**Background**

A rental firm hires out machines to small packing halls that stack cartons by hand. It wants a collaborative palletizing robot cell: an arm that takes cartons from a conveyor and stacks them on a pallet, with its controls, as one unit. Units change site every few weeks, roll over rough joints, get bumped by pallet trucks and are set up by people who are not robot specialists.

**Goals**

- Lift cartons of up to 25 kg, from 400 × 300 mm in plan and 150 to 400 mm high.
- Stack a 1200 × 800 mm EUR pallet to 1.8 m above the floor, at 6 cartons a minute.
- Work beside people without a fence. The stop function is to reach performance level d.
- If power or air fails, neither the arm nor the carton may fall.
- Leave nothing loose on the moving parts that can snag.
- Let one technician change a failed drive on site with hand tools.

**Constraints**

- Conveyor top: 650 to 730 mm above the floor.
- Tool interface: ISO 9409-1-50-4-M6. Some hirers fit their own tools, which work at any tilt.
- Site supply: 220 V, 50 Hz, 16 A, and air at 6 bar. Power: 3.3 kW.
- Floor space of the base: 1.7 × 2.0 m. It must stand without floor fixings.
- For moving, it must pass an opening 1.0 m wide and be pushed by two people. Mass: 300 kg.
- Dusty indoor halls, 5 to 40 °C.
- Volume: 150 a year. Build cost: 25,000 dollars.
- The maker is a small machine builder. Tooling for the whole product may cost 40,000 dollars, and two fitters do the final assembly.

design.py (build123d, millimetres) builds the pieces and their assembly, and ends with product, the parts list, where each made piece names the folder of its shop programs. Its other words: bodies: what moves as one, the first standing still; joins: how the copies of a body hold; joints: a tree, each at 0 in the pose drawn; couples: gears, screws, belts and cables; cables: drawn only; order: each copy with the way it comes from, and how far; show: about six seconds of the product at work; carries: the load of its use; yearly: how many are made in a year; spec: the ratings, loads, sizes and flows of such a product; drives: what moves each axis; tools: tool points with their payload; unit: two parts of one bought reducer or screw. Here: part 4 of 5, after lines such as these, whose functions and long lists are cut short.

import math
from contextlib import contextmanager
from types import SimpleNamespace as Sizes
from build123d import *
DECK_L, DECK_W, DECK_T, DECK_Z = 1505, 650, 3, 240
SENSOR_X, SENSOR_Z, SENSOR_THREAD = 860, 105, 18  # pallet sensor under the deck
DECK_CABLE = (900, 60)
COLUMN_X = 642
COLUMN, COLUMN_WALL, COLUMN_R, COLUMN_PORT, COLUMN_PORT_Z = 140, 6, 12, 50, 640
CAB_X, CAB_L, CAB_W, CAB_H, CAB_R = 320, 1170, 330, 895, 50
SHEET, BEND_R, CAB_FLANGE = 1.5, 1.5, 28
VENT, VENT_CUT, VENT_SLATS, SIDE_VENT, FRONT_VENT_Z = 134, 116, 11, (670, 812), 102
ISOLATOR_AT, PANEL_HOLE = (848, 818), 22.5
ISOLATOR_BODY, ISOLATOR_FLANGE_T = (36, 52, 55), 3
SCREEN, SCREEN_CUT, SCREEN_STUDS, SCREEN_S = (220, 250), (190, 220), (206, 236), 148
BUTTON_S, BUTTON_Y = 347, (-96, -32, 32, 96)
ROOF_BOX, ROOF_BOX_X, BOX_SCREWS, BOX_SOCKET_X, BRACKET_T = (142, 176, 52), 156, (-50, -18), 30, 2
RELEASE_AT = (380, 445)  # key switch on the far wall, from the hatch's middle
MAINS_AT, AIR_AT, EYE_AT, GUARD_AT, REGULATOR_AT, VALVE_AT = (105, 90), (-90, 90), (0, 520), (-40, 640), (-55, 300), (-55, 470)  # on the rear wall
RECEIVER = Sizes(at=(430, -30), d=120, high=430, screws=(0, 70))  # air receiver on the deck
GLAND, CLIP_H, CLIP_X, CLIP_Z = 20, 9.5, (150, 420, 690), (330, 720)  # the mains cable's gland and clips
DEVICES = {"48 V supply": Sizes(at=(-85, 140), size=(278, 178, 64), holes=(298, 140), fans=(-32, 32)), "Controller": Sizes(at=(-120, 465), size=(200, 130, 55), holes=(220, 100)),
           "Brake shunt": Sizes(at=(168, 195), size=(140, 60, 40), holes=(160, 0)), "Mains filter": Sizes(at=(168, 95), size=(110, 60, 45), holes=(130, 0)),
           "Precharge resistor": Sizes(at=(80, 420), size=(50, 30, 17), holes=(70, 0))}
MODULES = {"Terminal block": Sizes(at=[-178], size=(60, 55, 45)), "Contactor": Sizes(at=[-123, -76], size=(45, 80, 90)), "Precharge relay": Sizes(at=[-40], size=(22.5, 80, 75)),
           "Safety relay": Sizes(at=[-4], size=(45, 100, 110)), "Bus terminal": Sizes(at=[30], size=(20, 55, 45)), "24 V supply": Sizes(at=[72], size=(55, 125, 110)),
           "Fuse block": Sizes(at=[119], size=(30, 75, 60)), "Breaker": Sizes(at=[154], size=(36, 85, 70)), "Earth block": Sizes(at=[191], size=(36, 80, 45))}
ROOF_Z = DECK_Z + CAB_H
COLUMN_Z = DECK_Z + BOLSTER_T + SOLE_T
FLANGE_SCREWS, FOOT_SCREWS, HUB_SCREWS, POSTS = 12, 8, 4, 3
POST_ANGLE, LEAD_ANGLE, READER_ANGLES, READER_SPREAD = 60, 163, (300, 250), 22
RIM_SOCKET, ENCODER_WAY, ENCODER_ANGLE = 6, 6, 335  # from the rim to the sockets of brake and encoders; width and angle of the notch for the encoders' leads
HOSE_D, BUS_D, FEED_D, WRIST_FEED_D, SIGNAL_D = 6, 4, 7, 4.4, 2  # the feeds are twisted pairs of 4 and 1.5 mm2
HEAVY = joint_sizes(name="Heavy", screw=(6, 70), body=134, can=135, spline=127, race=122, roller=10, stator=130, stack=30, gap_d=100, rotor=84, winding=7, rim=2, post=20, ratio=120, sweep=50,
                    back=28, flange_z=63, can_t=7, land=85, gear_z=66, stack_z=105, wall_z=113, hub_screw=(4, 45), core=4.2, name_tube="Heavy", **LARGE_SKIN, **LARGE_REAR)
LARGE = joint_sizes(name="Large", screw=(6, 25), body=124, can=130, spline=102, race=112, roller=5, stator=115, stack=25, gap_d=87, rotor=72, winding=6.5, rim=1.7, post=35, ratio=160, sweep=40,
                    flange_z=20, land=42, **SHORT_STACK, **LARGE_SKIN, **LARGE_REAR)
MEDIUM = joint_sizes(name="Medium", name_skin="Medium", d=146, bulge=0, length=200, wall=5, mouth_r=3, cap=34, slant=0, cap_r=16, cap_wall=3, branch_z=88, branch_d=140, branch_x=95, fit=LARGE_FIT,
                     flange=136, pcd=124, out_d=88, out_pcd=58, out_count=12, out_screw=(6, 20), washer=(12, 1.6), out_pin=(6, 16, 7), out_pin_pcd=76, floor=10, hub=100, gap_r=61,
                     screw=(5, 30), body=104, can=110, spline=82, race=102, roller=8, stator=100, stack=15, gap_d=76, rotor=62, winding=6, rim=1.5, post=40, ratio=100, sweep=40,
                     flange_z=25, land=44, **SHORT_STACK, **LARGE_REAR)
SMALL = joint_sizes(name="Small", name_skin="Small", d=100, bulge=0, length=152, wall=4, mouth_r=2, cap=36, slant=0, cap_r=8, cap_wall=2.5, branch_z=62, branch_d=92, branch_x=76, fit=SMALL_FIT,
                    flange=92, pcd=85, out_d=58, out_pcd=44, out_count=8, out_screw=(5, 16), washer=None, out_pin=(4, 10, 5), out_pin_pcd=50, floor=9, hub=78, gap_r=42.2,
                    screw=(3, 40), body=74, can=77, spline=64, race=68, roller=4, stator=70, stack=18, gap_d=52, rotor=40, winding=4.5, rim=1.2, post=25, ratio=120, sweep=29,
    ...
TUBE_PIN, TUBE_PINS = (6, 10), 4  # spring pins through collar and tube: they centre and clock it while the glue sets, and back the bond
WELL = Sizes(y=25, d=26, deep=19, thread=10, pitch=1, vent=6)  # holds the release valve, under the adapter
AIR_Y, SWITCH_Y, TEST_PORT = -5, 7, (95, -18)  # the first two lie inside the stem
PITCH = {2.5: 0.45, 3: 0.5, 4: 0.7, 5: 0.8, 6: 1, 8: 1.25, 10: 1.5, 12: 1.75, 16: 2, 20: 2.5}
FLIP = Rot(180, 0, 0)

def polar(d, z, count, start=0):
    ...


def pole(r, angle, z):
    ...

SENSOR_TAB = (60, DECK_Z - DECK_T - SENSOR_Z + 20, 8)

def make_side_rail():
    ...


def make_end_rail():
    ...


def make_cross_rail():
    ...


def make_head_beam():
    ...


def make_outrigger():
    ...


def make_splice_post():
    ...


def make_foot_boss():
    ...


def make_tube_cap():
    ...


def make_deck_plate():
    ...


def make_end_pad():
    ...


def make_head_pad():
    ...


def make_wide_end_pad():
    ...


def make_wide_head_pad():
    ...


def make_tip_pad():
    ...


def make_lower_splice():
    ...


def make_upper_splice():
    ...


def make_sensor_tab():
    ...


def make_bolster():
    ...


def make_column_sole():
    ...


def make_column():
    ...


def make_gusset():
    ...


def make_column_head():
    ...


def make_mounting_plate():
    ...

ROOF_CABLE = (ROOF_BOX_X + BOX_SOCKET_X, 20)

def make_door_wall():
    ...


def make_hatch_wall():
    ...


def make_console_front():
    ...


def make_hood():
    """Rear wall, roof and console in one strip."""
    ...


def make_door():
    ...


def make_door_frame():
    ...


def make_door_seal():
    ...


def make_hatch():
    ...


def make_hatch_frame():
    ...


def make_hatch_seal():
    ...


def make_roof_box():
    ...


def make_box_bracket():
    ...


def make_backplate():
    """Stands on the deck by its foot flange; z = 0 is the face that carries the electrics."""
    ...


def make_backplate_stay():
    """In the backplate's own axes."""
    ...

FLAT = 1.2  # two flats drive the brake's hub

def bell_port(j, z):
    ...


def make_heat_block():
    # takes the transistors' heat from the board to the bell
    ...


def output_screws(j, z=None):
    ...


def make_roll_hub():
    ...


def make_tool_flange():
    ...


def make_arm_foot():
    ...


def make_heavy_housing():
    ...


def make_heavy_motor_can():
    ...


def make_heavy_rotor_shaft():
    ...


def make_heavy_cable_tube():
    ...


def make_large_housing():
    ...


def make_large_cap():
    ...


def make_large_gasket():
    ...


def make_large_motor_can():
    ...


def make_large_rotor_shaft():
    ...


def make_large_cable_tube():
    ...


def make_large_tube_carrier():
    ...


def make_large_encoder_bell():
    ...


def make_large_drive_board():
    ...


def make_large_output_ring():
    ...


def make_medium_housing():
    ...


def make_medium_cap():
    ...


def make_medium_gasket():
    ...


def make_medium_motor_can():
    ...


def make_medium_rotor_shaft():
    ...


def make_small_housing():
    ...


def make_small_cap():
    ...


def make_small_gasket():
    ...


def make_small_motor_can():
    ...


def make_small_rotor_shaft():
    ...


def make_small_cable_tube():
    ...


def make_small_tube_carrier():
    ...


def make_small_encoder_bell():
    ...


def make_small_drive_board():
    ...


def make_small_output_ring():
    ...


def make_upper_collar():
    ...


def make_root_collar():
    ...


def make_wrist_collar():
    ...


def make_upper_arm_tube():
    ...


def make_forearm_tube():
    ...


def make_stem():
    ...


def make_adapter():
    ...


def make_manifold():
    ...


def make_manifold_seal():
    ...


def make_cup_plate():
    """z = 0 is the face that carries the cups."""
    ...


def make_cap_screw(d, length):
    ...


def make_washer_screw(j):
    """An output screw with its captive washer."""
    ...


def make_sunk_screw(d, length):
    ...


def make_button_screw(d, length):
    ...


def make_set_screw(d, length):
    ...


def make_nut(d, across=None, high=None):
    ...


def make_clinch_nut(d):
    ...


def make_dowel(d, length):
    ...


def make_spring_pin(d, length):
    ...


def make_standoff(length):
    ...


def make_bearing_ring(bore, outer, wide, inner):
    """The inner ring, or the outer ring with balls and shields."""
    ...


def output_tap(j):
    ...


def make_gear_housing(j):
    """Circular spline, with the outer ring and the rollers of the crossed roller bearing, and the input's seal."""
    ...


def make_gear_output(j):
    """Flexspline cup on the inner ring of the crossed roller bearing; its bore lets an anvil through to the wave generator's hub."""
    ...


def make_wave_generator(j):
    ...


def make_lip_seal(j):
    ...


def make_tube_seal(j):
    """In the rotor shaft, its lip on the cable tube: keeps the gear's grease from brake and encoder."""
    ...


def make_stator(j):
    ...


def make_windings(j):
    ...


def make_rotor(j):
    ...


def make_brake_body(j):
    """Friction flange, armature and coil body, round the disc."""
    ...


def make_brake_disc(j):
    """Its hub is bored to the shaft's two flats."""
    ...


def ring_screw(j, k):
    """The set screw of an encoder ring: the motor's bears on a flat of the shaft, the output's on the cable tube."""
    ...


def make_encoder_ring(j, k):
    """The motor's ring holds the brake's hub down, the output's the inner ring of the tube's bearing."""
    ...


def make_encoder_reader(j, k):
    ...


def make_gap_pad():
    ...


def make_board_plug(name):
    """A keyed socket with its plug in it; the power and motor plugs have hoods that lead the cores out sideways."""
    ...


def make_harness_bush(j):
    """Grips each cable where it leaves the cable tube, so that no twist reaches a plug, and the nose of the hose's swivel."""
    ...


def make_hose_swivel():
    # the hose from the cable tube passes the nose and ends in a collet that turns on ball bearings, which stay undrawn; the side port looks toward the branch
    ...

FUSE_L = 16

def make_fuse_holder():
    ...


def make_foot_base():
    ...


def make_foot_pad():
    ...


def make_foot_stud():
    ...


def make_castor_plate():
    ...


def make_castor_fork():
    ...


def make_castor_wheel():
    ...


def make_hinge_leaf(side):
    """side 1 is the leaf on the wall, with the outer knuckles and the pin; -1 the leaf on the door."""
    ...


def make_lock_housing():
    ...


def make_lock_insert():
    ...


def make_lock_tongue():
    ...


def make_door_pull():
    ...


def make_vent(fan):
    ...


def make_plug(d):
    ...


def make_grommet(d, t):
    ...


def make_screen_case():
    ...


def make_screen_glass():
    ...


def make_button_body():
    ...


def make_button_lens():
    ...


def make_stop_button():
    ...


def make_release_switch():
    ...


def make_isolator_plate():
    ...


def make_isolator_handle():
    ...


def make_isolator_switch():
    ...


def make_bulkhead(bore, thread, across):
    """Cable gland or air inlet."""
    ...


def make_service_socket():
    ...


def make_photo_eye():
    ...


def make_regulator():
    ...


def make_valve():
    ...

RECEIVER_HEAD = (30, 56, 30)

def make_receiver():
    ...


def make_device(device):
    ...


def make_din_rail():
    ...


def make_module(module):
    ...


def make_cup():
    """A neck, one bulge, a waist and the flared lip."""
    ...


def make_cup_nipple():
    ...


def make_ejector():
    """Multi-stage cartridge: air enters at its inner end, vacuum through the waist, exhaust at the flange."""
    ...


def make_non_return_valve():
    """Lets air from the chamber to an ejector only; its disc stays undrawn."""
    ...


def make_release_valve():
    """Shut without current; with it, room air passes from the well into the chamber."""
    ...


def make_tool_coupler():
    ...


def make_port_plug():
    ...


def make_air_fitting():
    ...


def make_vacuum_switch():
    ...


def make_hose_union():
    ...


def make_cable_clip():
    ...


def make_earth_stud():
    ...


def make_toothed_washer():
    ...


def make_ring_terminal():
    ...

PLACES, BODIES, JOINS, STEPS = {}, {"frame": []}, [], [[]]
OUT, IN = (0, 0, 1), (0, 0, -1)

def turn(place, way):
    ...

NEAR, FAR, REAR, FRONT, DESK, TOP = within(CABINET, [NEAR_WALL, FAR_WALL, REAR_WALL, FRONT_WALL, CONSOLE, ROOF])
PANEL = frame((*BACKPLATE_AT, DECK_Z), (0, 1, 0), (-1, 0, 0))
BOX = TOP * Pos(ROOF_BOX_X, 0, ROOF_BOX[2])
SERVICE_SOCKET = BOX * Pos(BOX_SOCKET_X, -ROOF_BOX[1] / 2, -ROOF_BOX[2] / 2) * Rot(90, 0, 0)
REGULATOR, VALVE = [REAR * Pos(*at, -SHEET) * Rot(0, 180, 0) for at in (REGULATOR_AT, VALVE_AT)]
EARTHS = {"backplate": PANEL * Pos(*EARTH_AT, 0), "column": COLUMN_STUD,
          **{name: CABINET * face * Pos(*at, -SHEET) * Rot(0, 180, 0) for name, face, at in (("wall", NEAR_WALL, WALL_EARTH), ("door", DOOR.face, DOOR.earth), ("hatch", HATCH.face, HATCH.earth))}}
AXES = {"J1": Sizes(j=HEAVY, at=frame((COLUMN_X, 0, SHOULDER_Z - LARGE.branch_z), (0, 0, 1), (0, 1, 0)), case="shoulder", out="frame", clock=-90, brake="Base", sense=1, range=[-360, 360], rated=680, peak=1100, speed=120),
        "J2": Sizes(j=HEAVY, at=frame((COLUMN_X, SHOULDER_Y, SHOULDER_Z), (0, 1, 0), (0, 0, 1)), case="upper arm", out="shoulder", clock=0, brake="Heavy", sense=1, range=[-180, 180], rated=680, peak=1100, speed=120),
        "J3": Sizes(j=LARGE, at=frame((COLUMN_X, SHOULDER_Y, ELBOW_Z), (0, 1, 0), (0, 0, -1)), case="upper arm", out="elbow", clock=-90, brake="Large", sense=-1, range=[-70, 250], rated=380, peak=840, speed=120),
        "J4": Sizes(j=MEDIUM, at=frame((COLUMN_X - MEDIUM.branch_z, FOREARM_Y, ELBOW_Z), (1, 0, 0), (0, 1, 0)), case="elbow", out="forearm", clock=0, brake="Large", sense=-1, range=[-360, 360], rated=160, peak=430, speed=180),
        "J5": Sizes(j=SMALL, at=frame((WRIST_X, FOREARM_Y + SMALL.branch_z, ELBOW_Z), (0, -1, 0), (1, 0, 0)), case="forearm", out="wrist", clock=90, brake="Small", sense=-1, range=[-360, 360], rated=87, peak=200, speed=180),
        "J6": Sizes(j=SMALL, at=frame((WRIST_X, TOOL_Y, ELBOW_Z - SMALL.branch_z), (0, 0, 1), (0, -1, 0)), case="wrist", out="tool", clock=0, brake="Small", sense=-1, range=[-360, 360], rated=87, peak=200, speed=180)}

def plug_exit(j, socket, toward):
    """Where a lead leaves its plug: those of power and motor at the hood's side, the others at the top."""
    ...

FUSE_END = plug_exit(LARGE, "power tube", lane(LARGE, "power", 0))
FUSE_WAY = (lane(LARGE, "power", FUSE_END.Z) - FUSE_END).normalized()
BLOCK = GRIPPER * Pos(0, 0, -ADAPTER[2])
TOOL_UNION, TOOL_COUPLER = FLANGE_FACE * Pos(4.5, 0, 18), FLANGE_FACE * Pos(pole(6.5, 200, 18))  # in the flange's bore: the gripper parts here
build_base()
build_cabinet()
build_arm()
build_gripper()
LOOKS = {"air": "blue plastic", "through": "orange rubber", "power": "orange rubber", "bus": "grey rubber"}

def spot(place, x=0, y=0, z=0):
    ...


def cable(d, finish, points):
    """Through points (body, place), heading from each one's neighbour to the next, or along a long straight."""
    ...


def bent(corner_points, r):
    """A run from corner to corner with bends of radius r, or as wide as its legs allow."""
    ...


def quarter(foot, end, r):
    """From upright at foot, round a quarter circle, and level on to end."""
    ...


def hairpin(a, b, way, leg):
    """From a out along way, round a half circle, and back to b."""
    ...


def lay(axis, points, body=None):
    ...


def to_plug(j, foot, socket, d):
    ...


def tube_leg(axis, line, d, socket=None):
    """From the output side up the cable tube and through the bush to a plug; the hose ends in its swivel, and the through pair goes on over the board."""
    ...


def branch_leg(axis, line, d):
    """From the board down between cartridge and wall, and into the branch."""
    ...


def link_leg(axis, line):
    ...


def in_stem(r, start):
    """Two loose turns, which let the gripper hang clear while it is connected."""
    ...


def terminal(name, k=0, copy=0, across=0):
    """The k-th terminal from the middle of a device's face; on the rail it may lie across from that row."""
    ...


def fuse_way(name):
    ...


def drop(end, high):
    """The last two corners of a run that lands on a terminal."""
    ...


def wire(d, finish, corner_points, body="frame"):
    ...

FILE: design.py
def lay_arm():
    j1, j2, j3, j4, j5, j6 = AXES.values()
    port = lambda k, y, z=0: (COLUMN_X + 9 * k, y, COLUMN_Z + COLUMN_PORT_Z + z)
    sources = {"power": drop(terminal("Terminal block", 1, across=-7), 255)[::-1] + [port(-1.5, 130)], "through": drop(terminal("Terminal block", 1, across=7), 245)[::-1] + [port(-0.5, 125)],
               "air": [spot(VALVE, 0, 20, 27), spot(VALVE, 0, 20, 110), port(0.5, 120)], "bus": drop(terminal("Bus terminal", 1, across=5), 235)[::-1] + [port(1.5, 110)]}
    rise = {line: [("frame", p) for p in bent(start + [port(k - 1.5, 0), port(k - 1.5, 0, 250)], 30)] + tube_leg(j1, line, HEAVY.lines[line][0]) for k, (line, start) in enumerate(sources.items())}
    to_elbow = lambda line, last, d: branch_leg(j2, line, d) + link_leg(j2, line) + (branch_leg(j3, last, d) + link_leg(j3, last))[::-1]
    beyond = lambda line, d: [(branch_leg(j4, line, d) + tube_leg(j3, line, d))[::-1], (branch_leg(j5, line, d) + link_leg(j5, line) + tube_leg(j4, line, d))[::-1], (branch_leg(j6, line, d) + tube_leg(j5, line, d))[::-1]]
    for leg in (rise["through"] + branch_leg(j1, "through", FEED_D) + tube_leg(j2, "power", FEED_D), rise["power"], branch_leg(j1, "power", FEED_D) + tube_leg(j2, "through", FEED_D) + to_elbow("through", "power", FEED_D)):
        cable(FEED_D, LOOKS["power"], leg)
    at_fuse = lambda *far: lay(j3, [FUSE_END + FUSE_WAY * s for s in far])
    fused, *to_wrist = beyond("power", WRIST_FEED_D)
    for leg in (at_fuse(0, 5), at_fuse(FUSE_L + 1) + fused[1:], *to_wrist):
        cable(WRIST_FEED_D, LOOKS["power"], leg)
    for leg in (rise["bus"], branch_leg(j1, "bus", BUS_D) + tube_leg(j2, "bus", BUS_D), to_elbow("bus", "bus", BUS_D), *beyond("bus", BUS_D)):
        cable(BUS_D, LOOKS["bus"], leg)
    union, coupler = [lambda z, at=at: [("tool", spot(at, z=z))] for at in (TOOL_UNION, TOOL_COUPLER)]
    on_block = lambda *points: [("tool", spot(BLOCK, *p)) for p in points]
    air_in, air_out = lambda axis: tube_leg(axis, "air", HOSE_D), lambda axis: branch_leg(axis, "air", HOSE_D)
    for hose in (rise["air"], air_out(j1) + air_in(j2), to_elbow("air", "air", HOSE_D), *beyond("air", HOSE_D), air_in(j6)[:0:-1] + union(20) + union(2),
                 union(-2) + union(-17) + in_stem(7.5, 0) + on_block((0, AIR_Y, 22), (0, AIR_Y, 12))):
        cable(HOSE_D, LOOKS["air"], hose)
    cable(3, LOOKS["bus"], tube_leg(j6, "bus", 3, "tool")[:0:-1] + coupler(24) + coupler(16))
    cable(3, LOOKS["bus"], coupler(-16) + in_stem(8.5, 180) + on_block((0, SWITCH_Y, 28), (0, SWITCH_Y, 20)))
    cable(2, LOOKS["bus"], on_block((3, SWITCH_Y + 1, 38), (6.5, SWITCH_Y + 1, 20), (6.3, SWITCH_Y + 1.5, 10), (3, 12.3, 3.5), (0, 13.6, -3), (0, WELL.y - 10, -9)))
    for axis in AXES.values():
        lay_cartridge(axis)


def lay_cartridge(axis):
    """The leads of motor, brake and encoders rise through the board's notches; the motor's turn level into the side of their plug, the others come down into theirs in loops, so that they are plugged in with the board in place."""
    j, bend = axis.j, 3 * SIGNAL_D
    at_way = lambda r, across, z, angle=LEAD_ANGLE: spot(Rot(0, 0, angle), r, across, z)
    r = max(j.window_r + 0.5, j.brake_d / 2 + 0.3) + j.core / 2
    for k in (-1, 0, 1):  # the motor's three cores
        across = k * j.core - 1
        foot = at_way(r, across, j.top_z)
        end = plug_exit(j, "motor", at_way(r, 0, 0)) + Vector(0, 0, (k - 0.6) * j.core)
        start = [at_way(min(r, j.can_bore / 2 - 1 - j.core / 2), across, j.stack_z + j.winding), at_way(r, across, j.can_z - 0.5), at_way(r, across, j.can_z + 6)]
        cable(j.core, "black rubber", lay(axis, start + quarter(foot, end, (4 + k) * j.core)))
    r, across, end = j.brake_d / 2 + 1.2, j.lead_way / 2 - 1.4, plug_exit(j, "brake", None)
    loop = hairpin(at_way(r, across, end.Z), end, pole(-0.35, POST_ANGLE + 360 / POSTS, 1), 8)  # leans in, behind the post
    cable(SIGNAL_D, "red rubber", lay(axis, [at_way(r, across, z) for z in (j.can_z + 8, j.board_z)] + loop))
    port, floor = bell_port(j, 0).position, j.top_z + 3
    reader_end = lambda k, z: pole(j.ring[k] / 2 + 4, READER_ANGLES[k] + READER_SPREAD + 11, z)
    runs = {"encoder motor": [port + Vector(0, 0, j.brake_z), port + Vector(0, 0, floor)], "encoder output": [reader_end(1, floor), pole(j.ring[1] / 2 + 7, READER_ANGLES[1] + 55, floor)]}
    for k, (socket, run) in enumerate(runs.items()):
        notch = [at_way(j.bell / 2 - 2, (1.2, -1.2)[k], z, ENCODER_ANGLE) for z in (floor, j.post_z)]
        *under, foot = bent(run + notch, bend)[1:-1]
        cable(SIGNAL_D, "grey rubber", lay(axis, [reader_end(k, (j.brake_z + 2, floor)[k])] + under + to_plug(j, foot, socket, SIGNAL_D)))


def lay_cabinet():
    links = [(8, "black", ("Breaker", -1), ("Mains filter", 2)), (8, "black", ("Mains filter", -2), ("48 V supply", 8)), (5, "black", ("Mains filter", 0), ("24 V supply", -2)),
             # 48 V: plus through both contactors, with the precharge across the second; minus straight to the terminal block, where that of the 24 V joins it
             (8, "orange", ("48 V supply", 4), ("Contactor", -1, 1)), (8, "orange", ("Contactor", 1.5, 1), ("Contactor", 1.5, 0)), (8, "orange", ("Contactor", -1, 0), ("Terminal block", -1, 0, 7)),
             (3, "orange", ("Contactor", 1.5, 0, 8), ("Precharge relay", 1)), (3, "orange", ("Precharge relay", 2), ("Precharge resistor", -1)), (3, "orange", ("Precharge resistor", 1), ("Terminal block", 0, 0, 21)),
             (8, "black", ("48 V supply", -4), ("Terminal block", -1, 0, -21)), (3, "black", ("24 V supply", 2), ("Terminal block", 0, 0, -7)), (6, "orange", ("Terminal block", 1, 0, -21), ("Brake shunt", 0)),
             # 24 V
             (5, "blue", ("24 V supply", 0), ("Fuse block", -1.5)), (4, "blue", fuse_way("safety relay"), ("Safety relay", 0)), (4, "blue", fuse_way("bus"), ("Bus terminal", -1, 0, 5)),
             (4, "blue", fuse_way("controller"), ("Controller", 6)),
             # Coils with their mirror contacts, the enable lines, and CAN
             (3, "yellow", ("Safety relay", -1), ("Contactor", 0, 1)), (3, "yellow", ("Safety relay", -2), ("Contactor", -2, 0)), (3, "yellow", ("Safety relay", -1, 0, -14), ("Precharge relay", -1.5)),
             (3, "yellow", ("Safety relay", 2), ("Controller", 5)), (3, "yellow", ("Safety relay", -2, 0, 14), ("Bus terminal", -1, 0, -5)), (4, "grey", ("Controller", -5), ("Bus terminal", 1, 0, -5))]
    for k, (d, colour, a, b) in enumerate(links):
        wire(d, colour + " rubber", drop(terminal(*a), 150 + 8 * (k % 6))[::-1] + drop(terminal(*b), 150 + 8 * (k % 6)))
    switch = lambda x, y, z=-35: spot(NEAR, ISOLATOR_AT[0] + x, ISOLATOR_AT[1] + y, z)
    lane, inset = MAINS_AT[0], SHEET + CLIP_H
    mains = [spot(REAR, *MAINS_AT, -14), spot(REAR, *MAINS_AT, -80), spot(REAR, lane, MAINS_AT[1] + 90, -80), spot(REAR, lane, CLIP_Z[0] - 50, -inset), spot(REAR, lane, CAB_H - inset, -inset),
             spot(TOP, CLIP_X[-1] + 50, -lane, -inset), switch(-60, 0, -45), switch(-ISOLATOR_BODY[0] / 2, 0, -45)]
    cable(10, "black rubber", [("frame", p) for p in [spot(REAR, *MAINS_AT, 24)] + bent(mains, 40)])
    wire(8, "black rubber", [switch(0, 0, -56), switch(0, 0, -235)] + drop(terminal("Breaker", 2), 195))
    ways = iter(terminal("Earth block", k) + Vector(x, 0, 0) for k in (1.6, 0, -1.6) for x in (-9, 9))
    wire(4, "green rubber", [switch(-ISOLATOR_BODY[0] / 2, -18, -45), switch(-55, -18, -45), switch(-55, -40, -170)] + drop(next(ways), 130))
    for name, stud in EARTHS.items():
        lead = [spot(stud, 0, -16, 3), spot(stud, 0, -45, 3), spot(stud, 0, -60, 40)]
        if name in ("door", "hatch"):  # a slack loop beside the hinge
            loop = [spot(stud, 0, -260, 45), spot(stud, -20, -330, 45), spot(PANEL, 290, 400, 80)]
            cable(4, "green rubber", [(name, p) for p in bent(lead, 16)] + [("frame", p) for p in bent(loop + drop(next(ways), 100), 16)])
        else:
            wire(4, "green rubber", lead + {"wall": [spot(stud, 0, -60, 150)], "backplate": [spot(stud, 0, -60, 80)]}.get(name, []) + drop(next(ways), 110))
    for k, y in enumerate(BUTTON_Y):
        end = terminal("Controller", k - 3) if k < 3 else terminal("Safety relay", 1)
        wire(4, "grey rubber", [spot(DESK, BUTTON_S, y, -38 if k < 3 else -50), spot(DESK, BUTTON_S, y, -80), spot(DESK, BUTTON_S - 30, max(y, 0) + 10 * k, -120)] + drop(end, 165 + 10 * k))
    wire(6, "grey rubber", [spot(DESK, SCREEN_S, 30, -40), spot(DESK, SCREEN_S, 30, -110)] + drop(terminal("Controller", 0), 150))
    wire(4, "blue rubber", [spot(DESK, SCREEN_S, 50, -40), spot(DESK, SCREEN_S, 50, -110)] + drop(terminal(*fuse_way("screen")), 180))
    wire(3, "blue rubber", [spot(NEAR, *SIDE_VENT, -46), spot(NEAR, *SIDE_VENT, -190)] + drop(terminal(*fuse_way("fan")), 150))
    safe_input = lambda k: terminal("Safety relay", k, across=14)
    for y, end in ((-2.5, terminal("Controller", 1)), (2.5, safe_input(2))):  # the pendant's data, and its stop and enabling contacts
        wire(4, "grey rubber", [spot(SERVICE_SOCKET, y, 0, -18), spot(BOX, BOX_SOCKET_X + y, ROOF_CABLE[1], -ROOF_BOX[2] / 2), spot(TOP, ROOF_CABLE[0] + y, ROOF_CABLE[1], -90), (COLUMN_X - 90, 100 + y, ROOF_Z - 130), (COLUMN_X + 120, 100 + y, ROOF_Z - 150)] + drop(end, 205))
    wire(5, "yellow rubber", [spot(REAR, *GUARD_AT, -18), spot(REAR, *GUARD_AT, -110), (COLUMN_X - 110, 95, DECK_Z + GUARD_AT[1] - 40), (COLUMN_X + 120, 95, DECK_Z + GUARD_AT[1] - 40)] + drop(safe_input(1), 195))
    wire(4, "yellow rubber", [spot(FAR, *RELEASE_AT, -45), spot(FAR, *RELEASE_AT, -75), spot(FAR, RELEASE_AT[0] - 130, RELEASE_AT[1] - 40, -75)] + drop(safe_input(0), 185))
    head = lambda x, y: (RECEIVER.at[0] + x, RECEIVER.at[1] + y, DECK_Z + RECEIVER.high - RECEIVER_HEAD[2] / 2)
    wire(4, "grey rubber", [head(RECEIVER_HEAD[0] / 2, 0), head(70, 0), head(100, 135), head(330, 135)] + drop(terminal("Controller", -4), 220))
    wire(4, "grey rubber", [spot(REAR, *EYE_AT, -46), spot(REAR, *EYE_AT, -110), (COLUMN_X - 110, 95, DECK_Z + EYE_AT[1]), (COLUMN_X + 120, 95, DECK_Z + EYE_AT[1])] + drop(terminal("Controller", 2), 215))
    wire(4, "grey rubber", [spot(VALVE, 0, 50, 36), spot(VALVE, 0, 50, 90), (COLUMN_X + 120, 105, DECK_Z + VALVE_AT[1] + 70)] + drop(terminal("Controller", 3), 225))
    wire(4, "grey rubber", [(SENSOR_X, 46 - SENSOR_TAB[2], SENSOR_Z), (SENSOR_X, 90, SENSOR_Z), (*DECK_CABLE, SENSOR_Z + 60), (*DECK_CABLE, DECK_Z + 80)] + drop(terminal("Controller", 4), 245))
    wire(8, LOOKS["air"], [spot(REAR, *AIR_AT, -10), spot(REAR, *AIR_AT, -100), spot(REGULATOR, 90, -60, 60), spot(REGULATOR, 90, 0, 30), spot(REGULATOR, 25, 0, 30)])
    wire(8, LOOKS["air"], [spot(REGULATOR, -25, 0, 30), spot(REGULATOR, -150, 0, 30), head(-50, -100), head(0, -100), head(0, -RECEIVER_HEAD[1] / 2)])
    wire(8, LOOKS["air"], [head(0, RECEIVER_HEAD[1] / 2), head(0, 165), spot(VALVE, 90, 0, 14), spot(VALVE, 22, 0, 14)])


lay_arm()
lay_cabinet()


def placed(piece, name):
    return [place * piece for place in PLACES[name]]


def made(folder, material, finish, **more):
    return {"folder": folder, "material": material, "finish": finish, **more}


def bought(name, material, finish, grams, threads=()):
    return {"bought": name, "material": material, "finish": finish, "grams": grams, **({"threads": list(threads)} if threads else {})}


def threads(d, long, places=(Location(),), male=False, pitch=None):
    """Threads that run from each place down its z."""
    return [{"male": male, "d": d, "pitch": pitch or PITCH[d], "from": [round(v, 3) for v in at.position], "to": [round(v, 3) for v in spot(at, z=-long)]} for at in places]


def gear_threads(j):
    return threads(j.out_screw[0], output_tap(j), [at * FLIP for at in output_screws(j, j.out_z)])


def hub_threads(j):
    return threads(j.hub_screw[0], 8, polar(j.hub_pcd, j.input_z, HUB_SCREWS, 45))


def ring_thread(j, k):
    return threads(2.5, 6, [ring_screw(j, k) * Pos(0, 0, 2 + (FLAT if k == 0 else 0))])


def encoder(j, k):
    return f"magnetic encoder ring and reader {j.ring[k]}, absolute, " + ("17 bit", "20 bit with a turn counter that needs no battery")[k] + ", SSI at 3.3 V logic level, 3.3 V"


def washer_screw(j, grams):
    (d, length), (wide, t) = j.out_screw, j.washer
    return bought(f"socket head screw M{d} x {length}, class 12.9, with captive hardened washer {wide}", "alloy steel", "blackened steel", grams, threads(d, length - t, male=True))


def standoff(length):
    return bought(f"male-female hexagon standoff M3 x {length} + 6, 5.5 across flats, brass", "brass", "brass", round(0.22 * length, 1), threads(3, 5.25, [Pos(0, 0, -0.75)], True) + threads(3, 6, [Pos(0, 0, length)]))


if __name__ == "__main__":
    assembly = Compound(children=[
        *placed(make_head_beam(), "Head beam"),  # Head beam
        *placed(make_tube_cap(), "Tube cap"),  # Tube cap
        *placed(make_side_rail(), "Side rail"),  # Side rail
        *placed(make_end_rail(), "End rail"),  # End rail
        *placed(make_cross_rail(), "Cross rail"),  # Cross rail
        *placed(make_deck_plate(), "Deck plate"),  # Deck plate
        *placed(make_bolster(), "Bolster"),  # Bolster
        *placed(make_sensor_tab(), "Sensor tab"),  # Sensor tab
        *placed(make_end_pad(), "End pad"),  # End pad
        *placed(make_head_pad(), "Head pad"),  # Head pad
        *placed(make_wide_end_pad(), "Wide end pad"),  # Wide end pad
        *placed(make_wide_head_pad(), "Wide head pad"),  # Wide head pad
        *placed(make_foot_boss(), "Foot boss"),  # Foot boss
        *placed(make_splice_post(), "Splice post"),  # Splice post
        *placed(make_outrigger(), "Outrigger"),  # Outrigger
        *placed(make_tip_pad(), "Tip pad"),  # Tip pad
        *placed(make_lower_splice(), "Lower splice"),  # Lower splice
        *placed(make_upper_splice(), "Upper splice"),  # Upper splice
        *placed(make_column_sole(), "Column sole"),  # Column sole
        *placed(make_column(), "Column"),  # Column
        *placed(make_gusset(), "Gusset"),  # Gusset
        *placed(make_column_head(), "Column head"),  # Column head
        *placed(make_hood(), "Hood"),  # Hood
        *placed(make_door_wall(), "Door wall"),  # Door wall
        *placed(make_hatch_wall(), "Hatch wall"),  # Hatch wall
        *placed(make_console_front(), "Console front"),  # Console front
        *placed(make_door_frame(), "Door frame"),  # Door frame
        *placed(make_backplate_stay(), "Backplate stay"),  # Backplate stay
        *placed(make_box_bracket(), "Box bracket"),  # Box bracket
        *placed(make_door(), "Door"),  # Door
        *placed(make_hatch(), "Hatch"),  # Hatch
        *placed(make_hatch_frame(), "Hatch frame"),  # Hatch frame
        *placed(make_roof_box(), "Roof box"),  # Roof box
        *placed(make_backplate(), "Backplate"),  # Backplate
        *placed(make_door_seal(), "Door seal"),  # Door seal
        *placed(make_hatch_seal(), "Hatch seal"),  # Hatch seal
        *placed(make_mounting_plate(), "Mounting plate"),  # Mounting plate
        *placed(make_arm_foot(), "Arm foot"),  # Arm foot
        *placed(make_heavy_housing(), "Heavy housing"),  # Heavy housing
        *placed(make_heavy_motor_can(), "Heavy motor can"),  # Heavy motor can
        *placed(make_heavy_rotor_shaft(), "Heavy rotor shaft"),  # Heavy rotor shaft
        *placed(make_heavy_cable_tube(), "Heavy cable tube"),  # Heavy cable tube
        *placed(make_large_housing(), "Large housing"),  # Large housing
        *placed(make_large_cap(), "Large cap"),  # Large cap
        *placed(make_large_gasket(), "Large gasket"),  # Large gasket
        *placed(make_large_motor_can(), "Large motor can"),  # Large motor can
        *placed(make_large_rotor_shaft(), "Large rotor shaft"),  # Large rotor shaft
        *placed(make_large_cable_tube(), "Large cable tube"),  # Large cable tube
        *placed(make_large_tube_carrier(), "Large tube carrier"),  # Large tube carrier
        *placed(make_large_encoder_bell(), "Large encoder bell"),  # Large encoder bell
        *placed(make_heat_block(), "Heat block"),  # Heat block
        *placed(make_large_drive_board(), "Large drive board"),  # Large drive board
        *placed(make_large_output_ring(), "Large output ring"),  # Large output ring
        *placed(make_medium_housing(), "Medium housing"),  # Medium housing
        *placed(make_medium_cap(), "Medium cap"),  # Medium cap
        *placed(make_medium_gasket(), "Medium gasket"),  # Medium gasket
        *placed(make_medium_motor_can(), "Medium motor can"),  # Medium motor can
        *placed(make_medium_rotor_shaft(), "Medium rotor shaft"),  # Medium rotor shaft
        *placed(make_small_housing(), "Small housing"),  # Small housing
        *placed(make_small_cap(), "Small cap"),  # Small cap
        *placed(make_small_gasket(), "Small gasket"),  # Small gasket
        *placed(make_small_motor_can(), "Small motor can"),  # Small motor can
        *placed(make_small_rotor_shaft(), "Small rotor shaft"),  # Small rotor shaft
        *placed(make_small_cable_tube(), "Small cable tube"),  # Small cable tube
        *placed(make_small_tube_carrier(), "Small tube carrier"),  # Small tube carrier
        *placed(make_small_encoder_bell(), "Small encoder bell"),  # Small encoder bell
        *placed(make_small_drive_board(), "Small drive board"),  # Small drive board
        *placed(make_small_output_ring(), "Small output ring"),  # Small output ring
        *placed(make_roll_hub(), "Roll hub"),  # Roll hub
        *placed(make_tool_flange(), "Tool flange"),  # Tool flange
        *placed(make_upper_collar(), "Upper collar"),  # Upper collar
        *placed(make_root_collar(), "Root collar"),  # Root collar
        *placed(make_wrist_collar(), "Wrist collar"),  # Wrist collar
        *placed(make_upper_arm_tube(), "Upper arm tube"),  # Upper arm tube
        *placed(make_forearm_tube(), "Forearm tube"),  # Forearm tube
        *placed(make_stem(), "Stem"),  # Stem
        *placed(make_adapter(), "Adapter"),  # Adapter
        *placed(make_manifold(), "Manifold"),  # Manifold
        *placed(make_cup_plate(), "Cup plate"),  # Cup plate
        *placed(make_manifold_seal(), "Manifold seal"),  # Manifold seal
        *placed(make_gear_housing(HEAVY), "Heavy gear housing"),  # Heavy gear housing
        *placed(make_gear_output(HEAVY), "Heavy flexspline"),  # Heavy flexspline
        *placed(make_wave_generator(HEAVY), "Heavy wave generator"),  # Heavy wave generator
        *placed(make_stator(HEAVY), "Heavy stator"),  # Heavy stator
        *placed(make_windings(HEAVY), "Heavy windings"),  # Heavy windings
        *placed(make_rotor(HEAVY), "Heavy rotor"),  # Heavy rotor
        *placed(make_gear_housing(LARGE), "Large gear housing"),  # Large gear housing
        *placed(make_gear_output(LARGE), "Large flexspline"),  # Large flexspline
        *placed(make_wave_generator(LARGE), "Large wave generator"),  # Large wave generator
        *placed(make_stator(LARGE), "Large stator"),  # Large stator
        *placed(make_windings(LARGE), "Large windings"),  # Large windings
        *placed(make_rotor(LARGE), "Large rotor"),  # Large rotor
        *placed(make_lip_seal(LARGE), "Large lip seal"),  # Large lip seal
        *placed(make_gear_housing(MEDIUM), "Medium gear housing"),  # Medium gear housing
        *placed(make_gear_output(MEDIUM), "Medium flexspline"),  # Medium flexspline
        *placed(make_wave_generator(MEDIUM), "Medium wave generator"),  # Medium wave generator
        *placed(make_stator(MEDIUM), "Medium stator"),  # Medium stator
        *placed(make_windings(MEDIUM), "Medium windings"),  # Medium windings
        *placed(make_rotor(MEDIUM), "Medium rotor"),  # Medium rotor
        *placed(make_lip_seal(MEDIUM), "Medium lip seal"),  # Medium lip seal
        *placed(make_gear_housing(SMALL), "Small gear housing"),  # Small gear housing
        *placed(make_gear_output(SMALL), "Small flexspline"),  # Small flexspline
        *placed(make_wave_generator(SMALL), "Small wave generator"),  # Small wave generator
        *placed(make_stator(SMALL), "Small stator"),  # Small stator
        *placed(make_windings(SMALL), "Small windings"),  # Small windings
        *placed(make_rotor(SMALL), "Small rotor"),  # Small rotor
        *placed(make_lip_seal(SMALL), "Small lip seal"),  # Small lip seal
        *placed(make_tube_seal(LARGE), "Large tube seal"),  # Large tube seal
        *placed(make_tube_seal(SMALL), "Small tube seal"),  # Small tube seal
        *placed(make_brake_body(LARGE), "Base brake"),  # Base brake
        *placed(make_brake_disc(LARGE), "Base brake disc"),  # Base brake disc
        *placed(make_brake_body(LARGE), "Heavy brake"),  # Heavy brake
        *placed(make_brake_disc(LARGE), "Heavy brake disc"),  # Heavy brake disc
        *placed(make_brake_body(LARGE), "Large brake"),  # Large brake
        *placed(make_brake_disc(LARGE), "Large brake disc"),  # Large brake disc
        *placed(make_bearing_ring(LARGE.shaft, *LARGE.bearing, False), "Large rotor bearing outer"),  # Large rotor bearing outer
        *placed(make_bearing_ring(LARGE.shaft, *LARGE.bearing, True), "Large rotor bearing inner"),  # Large rotor bearing inner
        *placed(make_bearing_ring(LARGE.tube, *LARGE.tube_bearing, False), "Large tube bearing outer"),  # Large tube bearing outer
        *placed(make_bearing_ring(LARGE.tube, *LARGE.tube_bearing, True), "Large tube bearing inner"),  # Large tube bearing inner
        *placed(make_encoder_ring(LARGE, 0), "Large motor encoder ring"),  # Large motor encoder ring
        *placed(make_encoder_reader(LARGE, 0), "Large motor encoder reader"),  # Large motor encoder reader
        *placed(make_encoder_ring(LARGE, 1), "Large output encoder ring"),  # Large output encoder ring
        *placed(make_encoder_reader(LARGE, 1), "Large output encoder reader"),  # Large output encoder reader
        *placed(make_brake_body(SMALL), "Small brake"),  # Small brake
        *placed(make_brake_disc(SMALL), "Small brake disc"),  # Small brake disc
        *placed(make_bearing_ring(SMALL.shaft, *SMALL.bearing, False), "Small rotor bearing outer"),  # Small rotor bearing outer
        *placed(make_bearing_ring(SMALL.shaft, *SMALL.bearing, True), "Small rotor bearing inner"),  # Small rotor bearing inner
        *placed(make_bearing_ring(SMALL.tube, *SMALL.tube_bearing, False), "Small tube bearing outer"),  # Small tube bearing outer
        *placed(make_bearing_ring(SMALL.tube, *SMALL.tube_bearing, True), "Small tube bearing inner"),  # Small tube bearing inner
        *placed(make_encoder_ring(SMALL, 0), "Small motor encoder ring"),  # Small motor encoder ring
        *placed(make_encoder_reader(SMALL, 0), "Small motor encoder reader"),  # Small motor encoder reader
        *placed(make_encoder_ring(SMALL, 1), "Small output encoder ring"),  # Small output encoder ring
        *placed(make_encoder_reader(SMALL, 1), "Small output encoder reader"),  # Small output encoder reader
        *placed(make_gap_pad(), "Gap pad"),  # Gap pad
        *placed(make_board_plug("Large power plug"), "Large power plug"),  # Large power plug
        *placed(make_board_plug("Large motor plug"), "Large motor plug"),  # Large motor plug
        *placed(make_board_plug("Small power plug"), "Small power plug"),  # Small power plug
        *placed(make_board_plug("Small motor plug"), "Small motor plug"),  # Small motor plug
        *placed(make_board_plug("Bus plug"), "Bus plug"),  # Bus plug
        *placed(make_board_plug("Bus plug"), "Bus terminator"),  # Bus terminator
        *placed(make_board_plug("Tool plug"), "Tool plug"),  # Tool plug
        *placed(make_board_plug("Encoder plug"), "Encoder plug"),  # Encoder plug
        *placed(make_board_plug("Brake plug"), "Brake plug"),  # Brake plug
        *placed(make_harness_bush(LARGE), "Large harness bush"),  # Large harness bush
        *placed(make_harness_bush(SMALL), "Small harness bush"),  # Small harness bush
        *placed(make_hose_swivel(), "Hose swivel"),  # Hose swivel
        *placed(make_fuse_holder(), "Fuse holder"),  # Fuse holder
        *placed(make_standoff(8), "Standoff M3x8"),  # Standoff M3x8
        *placed(make_standoff(20), "Standoff M3x20"),  # Standoff M3x20
        *placed(make_standoff(25), "Standoff M3x25"),  # Standoff M3x25
        *placed(make_standoff(35), "Standoff M3x35"),  # Standoff M3x35
        *placed(make_standoff(40), "Standoff M3x40"),  # Standoff M3x40
        *placed(make_foot_base(), "Foot base"),  # Foot base
        *placed(make_foot_pad(), "Foot pad"),  # Foot pad
        *placed(make_foot_stud(), "Foot stud"),  # Foot stud
        *placed(make_nut(20, high=10), "Lock nut M20"),  # Lock nut M20
        *placed(make_castor_plate(), "Castor plate"),  # Castor plate
        *placed(make_castor_fork(), "Castor fork"),  # Castor fork
        *placed(make_castor_wheel(), "Castor wheel"),  # Castor wheel
        *placed(make_photo_eye(), "Photo eye"),  # Photo eye
        *placed(make_nut(SENSOR_THREAD, 24, 4), "Sensor nut"),  # Sensor nut
        *placed(make_grommet(20, DECK_T), "Deck grommet"),  # Deck grommet
        *placed(make_grommet(20, SHEET), "Roof grommet"),  # Roof grommet
        *placed(make_clinch_nut(4), "Clinch nut M4"),  # Clinch nut M4
        *placed(make_clinch_nut(5), "Clinch nut M5"),  # Clinch nut M5
        *placed(make_clinch_nut(8), "Clinch nut M8"),  # Clinch nut M8
        *placed(make_grommet(COLUMN_PORT, COLUMN_WALL), "Column grommet"),  # Column grommet
        *placed(make_cable_clip(), "Cable clip"),  # Cable clip
        *placed(make_hose_union(), "Hose union"),  # Hose union
        *placed(make_earth_stud(), "Earth stud"),  # Earth stud
        *placed(make_nut(GLAND, 26, 6), "Gland nut"),  # Gland nut
        *placed(make_vent(True), "Filter fan"),  # Filter fan
        *placed(make_vent(False), "Filter grille"),  # Filter grille
        *placed(make_isolator_plate(), "Isolator plate"),  # Isolator plate
        *placed(make_isolator_handle(), "Isolator handle"),  # Isolator handle
        *placed(make_isolator_switch(), "Isolator switch"),  # Isolator switch
        *placed(make_screen_case(), "Screen case"),  # Screen case
        *placed(make_screen_glass(), "Screen glass"),  # Screen glass
        *placed(make_button_body(), "Blue button"),  # Blue button
        *placed(make_button_lens(), "Blue lens"),  # Blue lens
        *placed(make_button_body(), "Cyan button"),  # Cyan button
        *placed(make_button_lens(), "Cyan lens"),  # Cyan lens
        *placed(make_button_body(), "Green button"),  # Green button
        *placed(make_button_lens(), "Green lens"),  # Green lens
        *placed(make_stop_button(), "Stop button"),  # Stop button
        *placed(make_release_switch(), "Release switch"),  # Release switch
        *placed(make_nut(22, 27, 4), "Panel nut"),  # Panel nut
        *placed(make_bulkhead(10, GLAND, 24), "Mains gland"),  # Mains gland
        *placed(make_bulkhead(8, 22, 27), "Air inlet"),  # Air inlet
        *placed(make_service_socket(), "Service socket"),  # Service socket
        *placed(make_regulator(), "Filter regulator"),  # Filter regulator
        *placed(make_receiver(), "Air receiver"),  # Air receiver
        *placed(make_valve(), "Solenoid valve"),  # Solenoid valve
        *placed(make_plug(25), "Lamp plug"),  # Lamp plug
        *placed(make_plug(20), "Spare plug"),  # Spare plug
        *placed(make_device(DEVICES["48 V supply"]), "48 V supply"),  # 48 V supply
        *placed(make_device(DEVICES["Controller"]), "Controller"),  # Controller
        *placed(make_device(DEVICES["Brake shunt"]), "Brake shunt"),  # Brake shunt
        *placed(make_device(DEVICES["Mains filter"]), "Mains filter"),  # Mains filter
        *placed(make_device(DEVICES["Precharge resistor"]), "Precharge resistor"),  # Precharge resistor
        *placed(make_din_rail(), "Mounting rail"),  # Mounting rail
        *placed(make_module(MODULES["Terminal block"]), "Terminal block"),  # Terminal block
        *placed(make_module(MODULES["Contactor"]), "Contactor"),  # Contactor
        *placed(make_module(MODULES["Precharge relay"]), "Precharge relay"),  # Precharge relay
        *placed(make_module(MODULES["Safety relay"]), "Safety relay"),  # Safety relay
        *placed(make_module(MODULES["Bus terminal"]), "Bus terminal"),  # Bus terminal
        *placed(make_module(MODULES["24 V supply"]), "24 V supply"),  # 24 V supply
        *placed(make_module(MODULES["Fuse block"]), "Fuse block"),  # Fuse block
        *placed(make_module(MODULES["Breaker"]), "Breaker"),  # Breaker
        *placed(make_module(MODULES["Earth block"]), "Earth block"),  # Earth block
        *placed(make_ring_terminal(), "Earth terminal"),  # Earth terminal
        *placed(make_toothed_washer(), "Toothed washer"),  # Toothed washer

        *placed(make_door_pull(), "Door pull"),  # Door pull
        *placed(make_lock_housing(), "Lock housing"),  # Lock housing
        *placed(make_lock_insert(), "Lock insert"),  # Lock insert
        *placed(make_lock_tongue(), "Lock tongue"),  # Lock tongue
        *placed(make_hinge_leaf(1), "Wall leaf"),  # Wall leaf
        *placed(make_hinge_leaf(-1), "Door leaf"),  # Door leaf
        *placed(make_ejector(), "Ejector"),  # Ejector
        *placed(make_non_return_valve(), "Non-return valve"),  # Non-return valve
        *placed(make_release_valve(), "Release valve"),  # Release valve
        *placed(make_tool_coupler(), "Tool coupler"),  # Tool coupler
        *placed(make_port_plug(), "Port plug"),  # Port plug
        *placed(make_vacuum_switch(), "Vacuum switch"),  # Vacuum switch
        *placed(make_air_fitting(), "Air fitting"),  # Air fitting
        *placed(make_cup_nipple(), "Cup nipple"),  # Cup nipple
        *placed(make_cup(), "Bellows cup"),  # Bellows cup
        *placed(make_dowel(8, 24), "Dowel 8x24"),  # Dowel 8x24
        *placed(make_dowel(8, 16), "Dowel 8x16"),  # Dowel 8x16
        *placed(make_dowel(6, 16), "Dowel 6x16"),  # Dowel 6x16
        *placed(make_dowel(6, 14), "Dowel 6x14"),  # Dowel 6x14
        *placed(make_dowel(4, 10), "Dowel 4x10"),  # Dowel 4x10
        *placed(make_dowel(3, 16), "Dowel 3x16"),  # Dowel 3x16
        *placed(make_dowel(3, 8), "Dowel 3x8"),  # Dowel 3x8
        *placed(make_spring_pin(*TUBE_PIN), "Spring pin"),  # Spring pin
        *placed(make_nut(4), "Nut M4"),  # Nut M4
        *placed(make_nut(5), "Nut M5"),  # Nut M5
        *placed(make_button_screw(3, 8), "Button screw M3x8"),  # Button screw M3x8
        *placed(make_button_screw(4, 6), "Button screw M4x6"),  # Button screw M4x6
        *placed(make_button_screw(4, 10), "Button screw M4x10"),  # Button screw M4x10
        *placed(make_button_screw(5, 10), "Button screw M5x10"),  # Button screw M5x10
        *placed(make_button_screw(8, 16), "Button screw M8x16"),  # Button screw M8x16
        *placed(make_cap_screw(2.5, 8), "Screw M2.5x8"),  # Screw M2.5x8
        *placed(make_cap_screw(2.5, 10), "Screw M2.5x10"),  # Screw M2.5x10
        *placed(make_cap_screw(3, 30), "Screw M3x30"),  # Screw M3x30
        *placed(make_cap_screw(3, 40), "Screw M3x40"),  # Screw M3x40
        *placed(make_cap_screw(4, 8), "Screw M4x8"),  # Screw M4x8
        *placed(make_cap_screw(4, 35), "Screw M4x35"),  # Screw M4x35
        *placed(make_cap_screw(4, 40), "Screw M4x40"),  # Screw M4x40
        *placed(make_cap_screw(4, 45), "Screw M4x45"),  # Screw M4x45
        *placed(make_cap_screw(5, 8), "Screw M5x8"),  # Screw M5x8
        *placed(make_cap_screw(5, 16), "Screw M5x16"),  # Screw M5x16
        *placed(make_cap_screw(5, 30), "Screw M5x30"),  # Screw M5x30
        *placed(make_cap_screw(6, 16), "Screw M6x16"),  # Screw M6x16
        *placed(make_cap_screw(6, 20), "Screw M6x20"),  # Screw M6x20
        *placed(make_cap_screw(6, 25), "Screw M6x25"),  # Screw M6x25
        *placed(make_cap_screw(6, 70), "Screw M6x70"),  # Screw M6x70
        *placed(make_cap_screw(8, 12), "Screw M8x12"),  # Screw M8x12
        *placed(make_cap_screw(8, 14), "Screw M8x14"),  # Screw M8x14
        *placed(make_cap_screw(10, 25), "Screw M10x25"),  # Screw M10x25
        *placed(make_cap_screw(10, 35), "Screw M10x35"),  # Screw M10x35
        *placed(make_cap_screw(12, 25), "Screw M12x25"),  # Screw M12x25
        *placed(make_cap_screw(16, 30), "Screw M16x30"),  # Screw M16x30
        *placed(make_washer_screw(MEDIUM), "Washer screw M6x20"),  # Washer screw M6x20
        *placed(make_washer_screw(LARGE), "Washer screw M8x25"),  # Washer screw M8x25
        *placed(make_set_screw(2.5, 4), "Set screw M2.5x4"),  # Set screw M2.5x4
        *placed(make_sunk_screw(3, 10), "Sunk screw M3x10"),  # Sunk screw M3x10
        *placed(make_sunk_screw(4, 16), "Sunk screw M4x16"),  # Sunk screw M4x16
        *placed(make_sunk_screw(5, 12), "Sunk screw M5x12"),  # Sunk screw M5x12
        *placed(make_sunk_screw(5, 16), "Sunk screw M5x16"),  # Sunk screw M5x16
        *placed(make_sunk_screw(5, 20), "Sunk screw M5x20"),  # Sunk screw M5x20
        *placed(make_sunk_screw(6, 20), "Sunk screw M6x20"),  # Sunk screw M6x20
        *placed(make_sunk_screw(6, 30), "Sunk screw M6x30"),  # Sunk screw M6x30
        *placed(make_sunk_screw(10, 25), "Sunk screw M10x25"),  # Sunk screw M10x25
    ])

STEEL, PANEL_STEEL, BAR = "mild steel S235", "steel DC01", "aluminium 6061-T6"
GREY, WHITE, SILVER, BLACK = "#3c3d3f paint", "#f1f2f4 paint", "aluminium", "#0c0c0d paint"
# An output bearing is rated to a quarter of its static moment by ISO 76, or less: 6100 N m in the heavy gear (36 rollers of 10 on 122), 3200 in the medium one (36 of 8 on 102)
GEARS = {"Heavy": "strain wave reducer, sealed high-torque hollow unit 50 with crossed roller bearing for 1400 N m of tilt, 120 to 1, 688 N m, peak 1404 N m",
         "Large": "strain wave reducer, sealed high-torque hollow unit 40 with crossed roller bearing for 450 N m of tilt, 160 to 1, 382 N m, peak 841 N m",
         "Medium": "strain wave reducer, sealed high-torque hollow unit 32 with crossed roller bearing for 780 N m of tilt, 100 to 1, 178 N m, peak 433 N m",
         "Small": "strain wave reducer, sealed high-torque hollow unit 25 with crossed roller bearing for 156 N m of tilt, 120 to 1, 87 N m, peak 217 N m"}
MOTORS = {"Heavy": "frameless servo motor 130 x 30, bore 84, 48 V, 7.8 N m, peak 20 N m, 2400 rpm, 1950 W",
          "Large": "frameless servo motor 115 x 25, bore 72, 48 V, 3.6 N m, peak 10 N m, 3200 rpm, 1200 W",
          "Medium": "frameless servo motor 100 x 15, bore 62, 48 V, 2.4 N m, peak 6.5 N m, 3000 rpm, 750 W",
          "Small": "frameless servo motor 70 x 18, bore 40, 48 V, 1.25 N m, peak 3 N m, 3600 rpm, 470 W"}
BRAKES = {name: f"spring-applied hollow brake {torque} N m, {j.brake_d} x {j.brake_t}, bore {j.shaft} with two flats, 24 to 48 V with economiser, {watts} W"
          for name, j, torque, watts in (("Base", HEAVY, 2, 12), ("Heavy", HEAVY, 9, 12), ("Large", LARGE, 4, 12), ("Small", SMALL, 1.5, 7))}
ISOLATOR = "rotary isolator handle with detents, plate 62 x 62 with four M4 brass inserts on 48 x 48"
FOOT = "bolt-down levelling foot M20 x 130, base 125 with a rubber sole, 2000 kg"


def hinge(name, fixed, moving, place, **more):
    return {"name": name, "type": "hinge", "on": fixed, "moves": moving, "at": [round(v, 3) for v in place.position], "axis": turn(place, OUT), **more}


def pose(base, shoulder, elbow, flange, roll=0):
    """The wrist keeps the cups level."""
    return {"J1": base, "J2": shoulder, "J3": elbow, "J4": roll, "J5": shoulder + elbow, "J6": flange}


product = {
    "name": "Collaborative palletizing robot cell",
    "yearly": 150,
    "pieces": {
        "Head beam": made("head_beam", STEEL, GREY),
        "Tube cap": made("tube_cap", STEEL, GREY),
        "Side rail": made("side_rail", STEEL, GREY),
        "End rail": made("end_rail", STEEL, GREY),
        "Cross rail": made("cross_rail", STEEL, GREY),
        "Deck plate": made("deck_plate", STEEL, GREY),
        "Bolster": made("bolster", STEEL, GREY),
        "Sensor tab": made("sensor_tab", STEEL, GREY),
        "End pad": made("end_pad", STEEL, GREY),
        "Head pad": made("head_pad", STEEL, GREY),
        "Wide end pad": made("wide_end_pad", STEEL, GREY),
        "Wide head pad": made("wide_head_pad", STEEL, GREY),
        "Foot boss": made("foot_boss", STEEL, GREY),
        "Splice post": made("splice_post", STEEL, GREY),
        "Outrigger": made("outrigger", STEEL, GREY),
        "Tip pad": made("tip_pad", STEEL, GREY),
        "Lower splice": made("lower_splice", STEEL, GREY),
        "Upper splice": made("upper_splice", STEEL, GREY),
        "Column sole": made("column_sole", STEEL, GREY),
        "Column": made("column", STEEL, GREY),
        "Gusset": made("gusset", STEEL, GREY),
        "Column head": made("column_head", STEEL, GREY),
        "Hood": made("hood", PANEL_STEEL, WHITE),
        "Door wall": made("door_wall", PANEL_STEEL, WHITE),
        "Hatch wall": made("hatch_wall", PANEL_STEEL, WHITE),
        "Console front": made("console_front", PANEL_STEEL, WHITE),
        "Door frame": made("door_frame", PANEL_STEEL, WHITE),
        "Backplate stay": made("backplate_stay", PANEL_STEEL, WHITE),
        "Box bracket": made("box_bracket", PANEL_STEEL, WHITE),
        "Door": made("door", PANEL_STEEL, WHITE),
        "Hatch": made("hatch", PANEL_STEEL, WHITE),
        "Hatch frame": made("hatch_frame", PANEL_STEEL, WHITE),
        "Roof box": made("roof_box", PANEL_STEEL, "black paint"),
        "Backplate": made("backplate", "galvanised steel DX51D", "zinc steel"),
        "Door seal": made("door_seal", "foam", "black foam"),
        "Hatch seal": made("hatch_seal", "foam", "black foam"),
        "Mounting plate": made("mounting_plate", BAR, SILVER),
        "Arm foot": made("arm_foot", BAR, SILVER),
        "Heavy housing": made("heavy_housing", "aluminium A356", "#c6c8cb paint"),
        "Heavy motor can": made("heavy_motor_can", BAR, "aluminium"),
        "Heavy rotor shaft": made("heavy_rotor_shaft", "alloy steel 42CrMo4", "bright steel"),
        "Heavy cable tube": made("heavy_cable_tube", "steel C45", "bright steel"),
        "Large housing": made("large_housing", "aluminium A356", "#c6c8cb paint"),
        "Large cap": made("large_cap", "ABS", "#0c0c0d plastic"),
        "Large gasket": made("large_gasket", "foam", "black foam"),
        "Large motor can": made("large_motor_can", BAR, "aluminium"),
        "Large rotor shaft": made("large_rotor_shaft", "alloy steel 42CrMo4", "bright steel"),
        "Large cable tube": made("large_cable_tube", "steel C45", "bright steel"),
        "Large tube carrier": made("large_tube_carrier", "steel C45", "bright steel"),
        "Large encoder bell": made("large_encoder_bell", BAR, "aluminium"),
        "Heat block": made("heat_block", BAR, "aluminium"),
        "Large drive board": made("large_drive_board", "FR4", "blue"),
        "Large output ring": made("large_output_ring", BAR, SILVER),
        "Medium housing": made("medium_housing", "aluminium A356", "#c6c8cb paint"),
        "Medium cap": made("medium_cap", "ABS", "#0c0c0d plastic"),
        "Medium gasket": made("medium_gasket", "foam", "black foam"),
        "Medium motor can": made("medium_motor_can", BAR, "aluminium"),
        "Medium rotor shaft": made("medium_rotor_shaft", "alloy steel 42CrMo4", "bright steel"),
        "Small housing": made("small_housing", "aluminium A356", "#c6c8cb paint"),
        "Small cap": made("small_cap", "ABS", "#0c0c0d plastic"),
        "Small gasket": made("small_gasket", "foam", "black foam"),
        "Small motor can": made("small_motor_can", BAR, "aluminium"),
        "Small rotor shaft": made("small_rotor_shaft", "alloy steel 42CrMo4", "bright steel"),
        "Small cable tube": made("small_cable_tube", "steel C45", "bright steel"),
        "Small tube carrier": made("small_tube_carrier", "steel C45", "bright steel"),
        "Small encoder bell": made("small_encoder_bell", BAR, "aluminium"),
        "Small drive board": made("small_drive_board", "FR4", "blue"),
        "Small output ring": made("small_output_ring", BAR, SILVER),
        "Roll hub": made("roll_hub", BAR, BLACK),
        "Tool flange": made("tool_flange", BAR, SILVER),
        "Upper collar": made("upper_collar", BAR, BLACK),
        "Root collar": made("root_collar", BAR, BLACK),
        "Wrist collar": made("wrist_collar", BAR, BLACK),
        "Upper arm tube": made("upper_arm_tube", BAR, BLACK),
        "Forearm tube": made("forearm_tube", BAR, BLACK),
        "Stem": made("stem", BAR, SILVER),
        "Adapter": made("adapter", BAR, SILVER),
        "Manifold": made("manifold", BAR, SILVER),
        "Cup plate": made("cup_plate", BAR, SILVER),
        "Manifold seal": made("manifold_seal", "rubber NBR", "black rubber"),
        "Heavy gear housing": bought(GEARS["Heavy"], "alloy steel", "grey steel", 3550),
        "Heavy flexspline": bought(GEARS["Heavy"], "alloy steel", "bright steel", 1870, gear_threads(HEAVY)),
        "Heavy wave generator": bought(GEARS["Heavy"], "bearing steel", "bright steel", 1700, hub_threads(HEAVY)),
        "Heavy stator": bought(MOTORS["Heavy"], "laminated silicon steel", "steel", 1050),
        "Heavy windings": bought(MOTORS["Heavy"], "copper, potted", "copper", 480),
        "Heavy rotor": bought(MOTORS["Heavy"], "steel ring with neodymium magnets", "nickel", 540),
        "Large gear housing": bought(GEARS["Large"], "alloy steel", "grey steel", 2080),
        "Large flexspline": bought(GEARS["Large"], "alloy steel", "bright steel", 1260, gear_threads(LARGE)),
        "Large wave generator": bought(GEARS["Large"], "bearing steel", "bright steel", 860, hub_threads(LARGE)),
        "Large stator": bought(MOTORS["Large"], "laminated silicon steel", "steel", 700),
        "Large windings": bought(MOTORS["Large"], "copper, potted", "copper", 300),
        "Large rotor": bought(MOTORS["Large"], "steel ring with neodymium magnets", "nickel", 367),
        "Large lip seal": bought("rotary lip seal 140 x 160 x 6, NBR", "rubber NBR", "black rubber", 45),
        "Medium gear housing": bought(GEARS["Medium"], "alloy steel", "grey steel", 1740),
        "Medium flexspline": bought(GEARS["Medium"], "alloy steel", "bright steel", 920, gear_threads(MEDIUM)),
        "Medium wave generator": bought(GEARS["Medium"], "bearing steel", "bright steel", 450, hub_threads(MEDIUM)),
        "Medium stator": bought(MOTORS["Medium"], "laminated silicon steel", "steel", 330),
        "Medium windings": bought(MOTORS["Medium"], "copper, potted", "copper", 200),
        "Medium rotor": bought(MOTORS["Medium"], "steel ring with neodymium magnets", "nickel", 190),
        "Medium lip seal": bought("rotary lip seal 100 x 136 x 6, NBR", "rubber NBR", "black rubber", 60),
        "Small gear housing": bought(GEARS["Small"], "alloy steel", "grey steel", 860),
        "Small flexspline": bought(GEARS["Small"], "alloy steel", "bright steel", 340, gear_threads(SMALL)),
        "Small wave generator": bought(GEARS["Small"], "bearing steel", "bright steel", 240, hub_threads(SMALL)),
        "Small stator": bought(MOTORS["Small"], "laminated silicon steel", "steel", 190),
        "Small windings": bought(MOTORS["Small"], "copper, potted", "copper", 70),
        "Small rotor": bought(MOTORS["Small"], "steel ring with neodymium magnets", "nickel", 115),
        "Small lip seal": bought("rotary lip seal 78 x 92 x 4, NBR", "rubber NBR", "black rubber", 10),
        "Large tube seal": bought("rotary shaft seal 32 x 42 x 4, FKM", "rubber FKM", "brown rubber", 4),
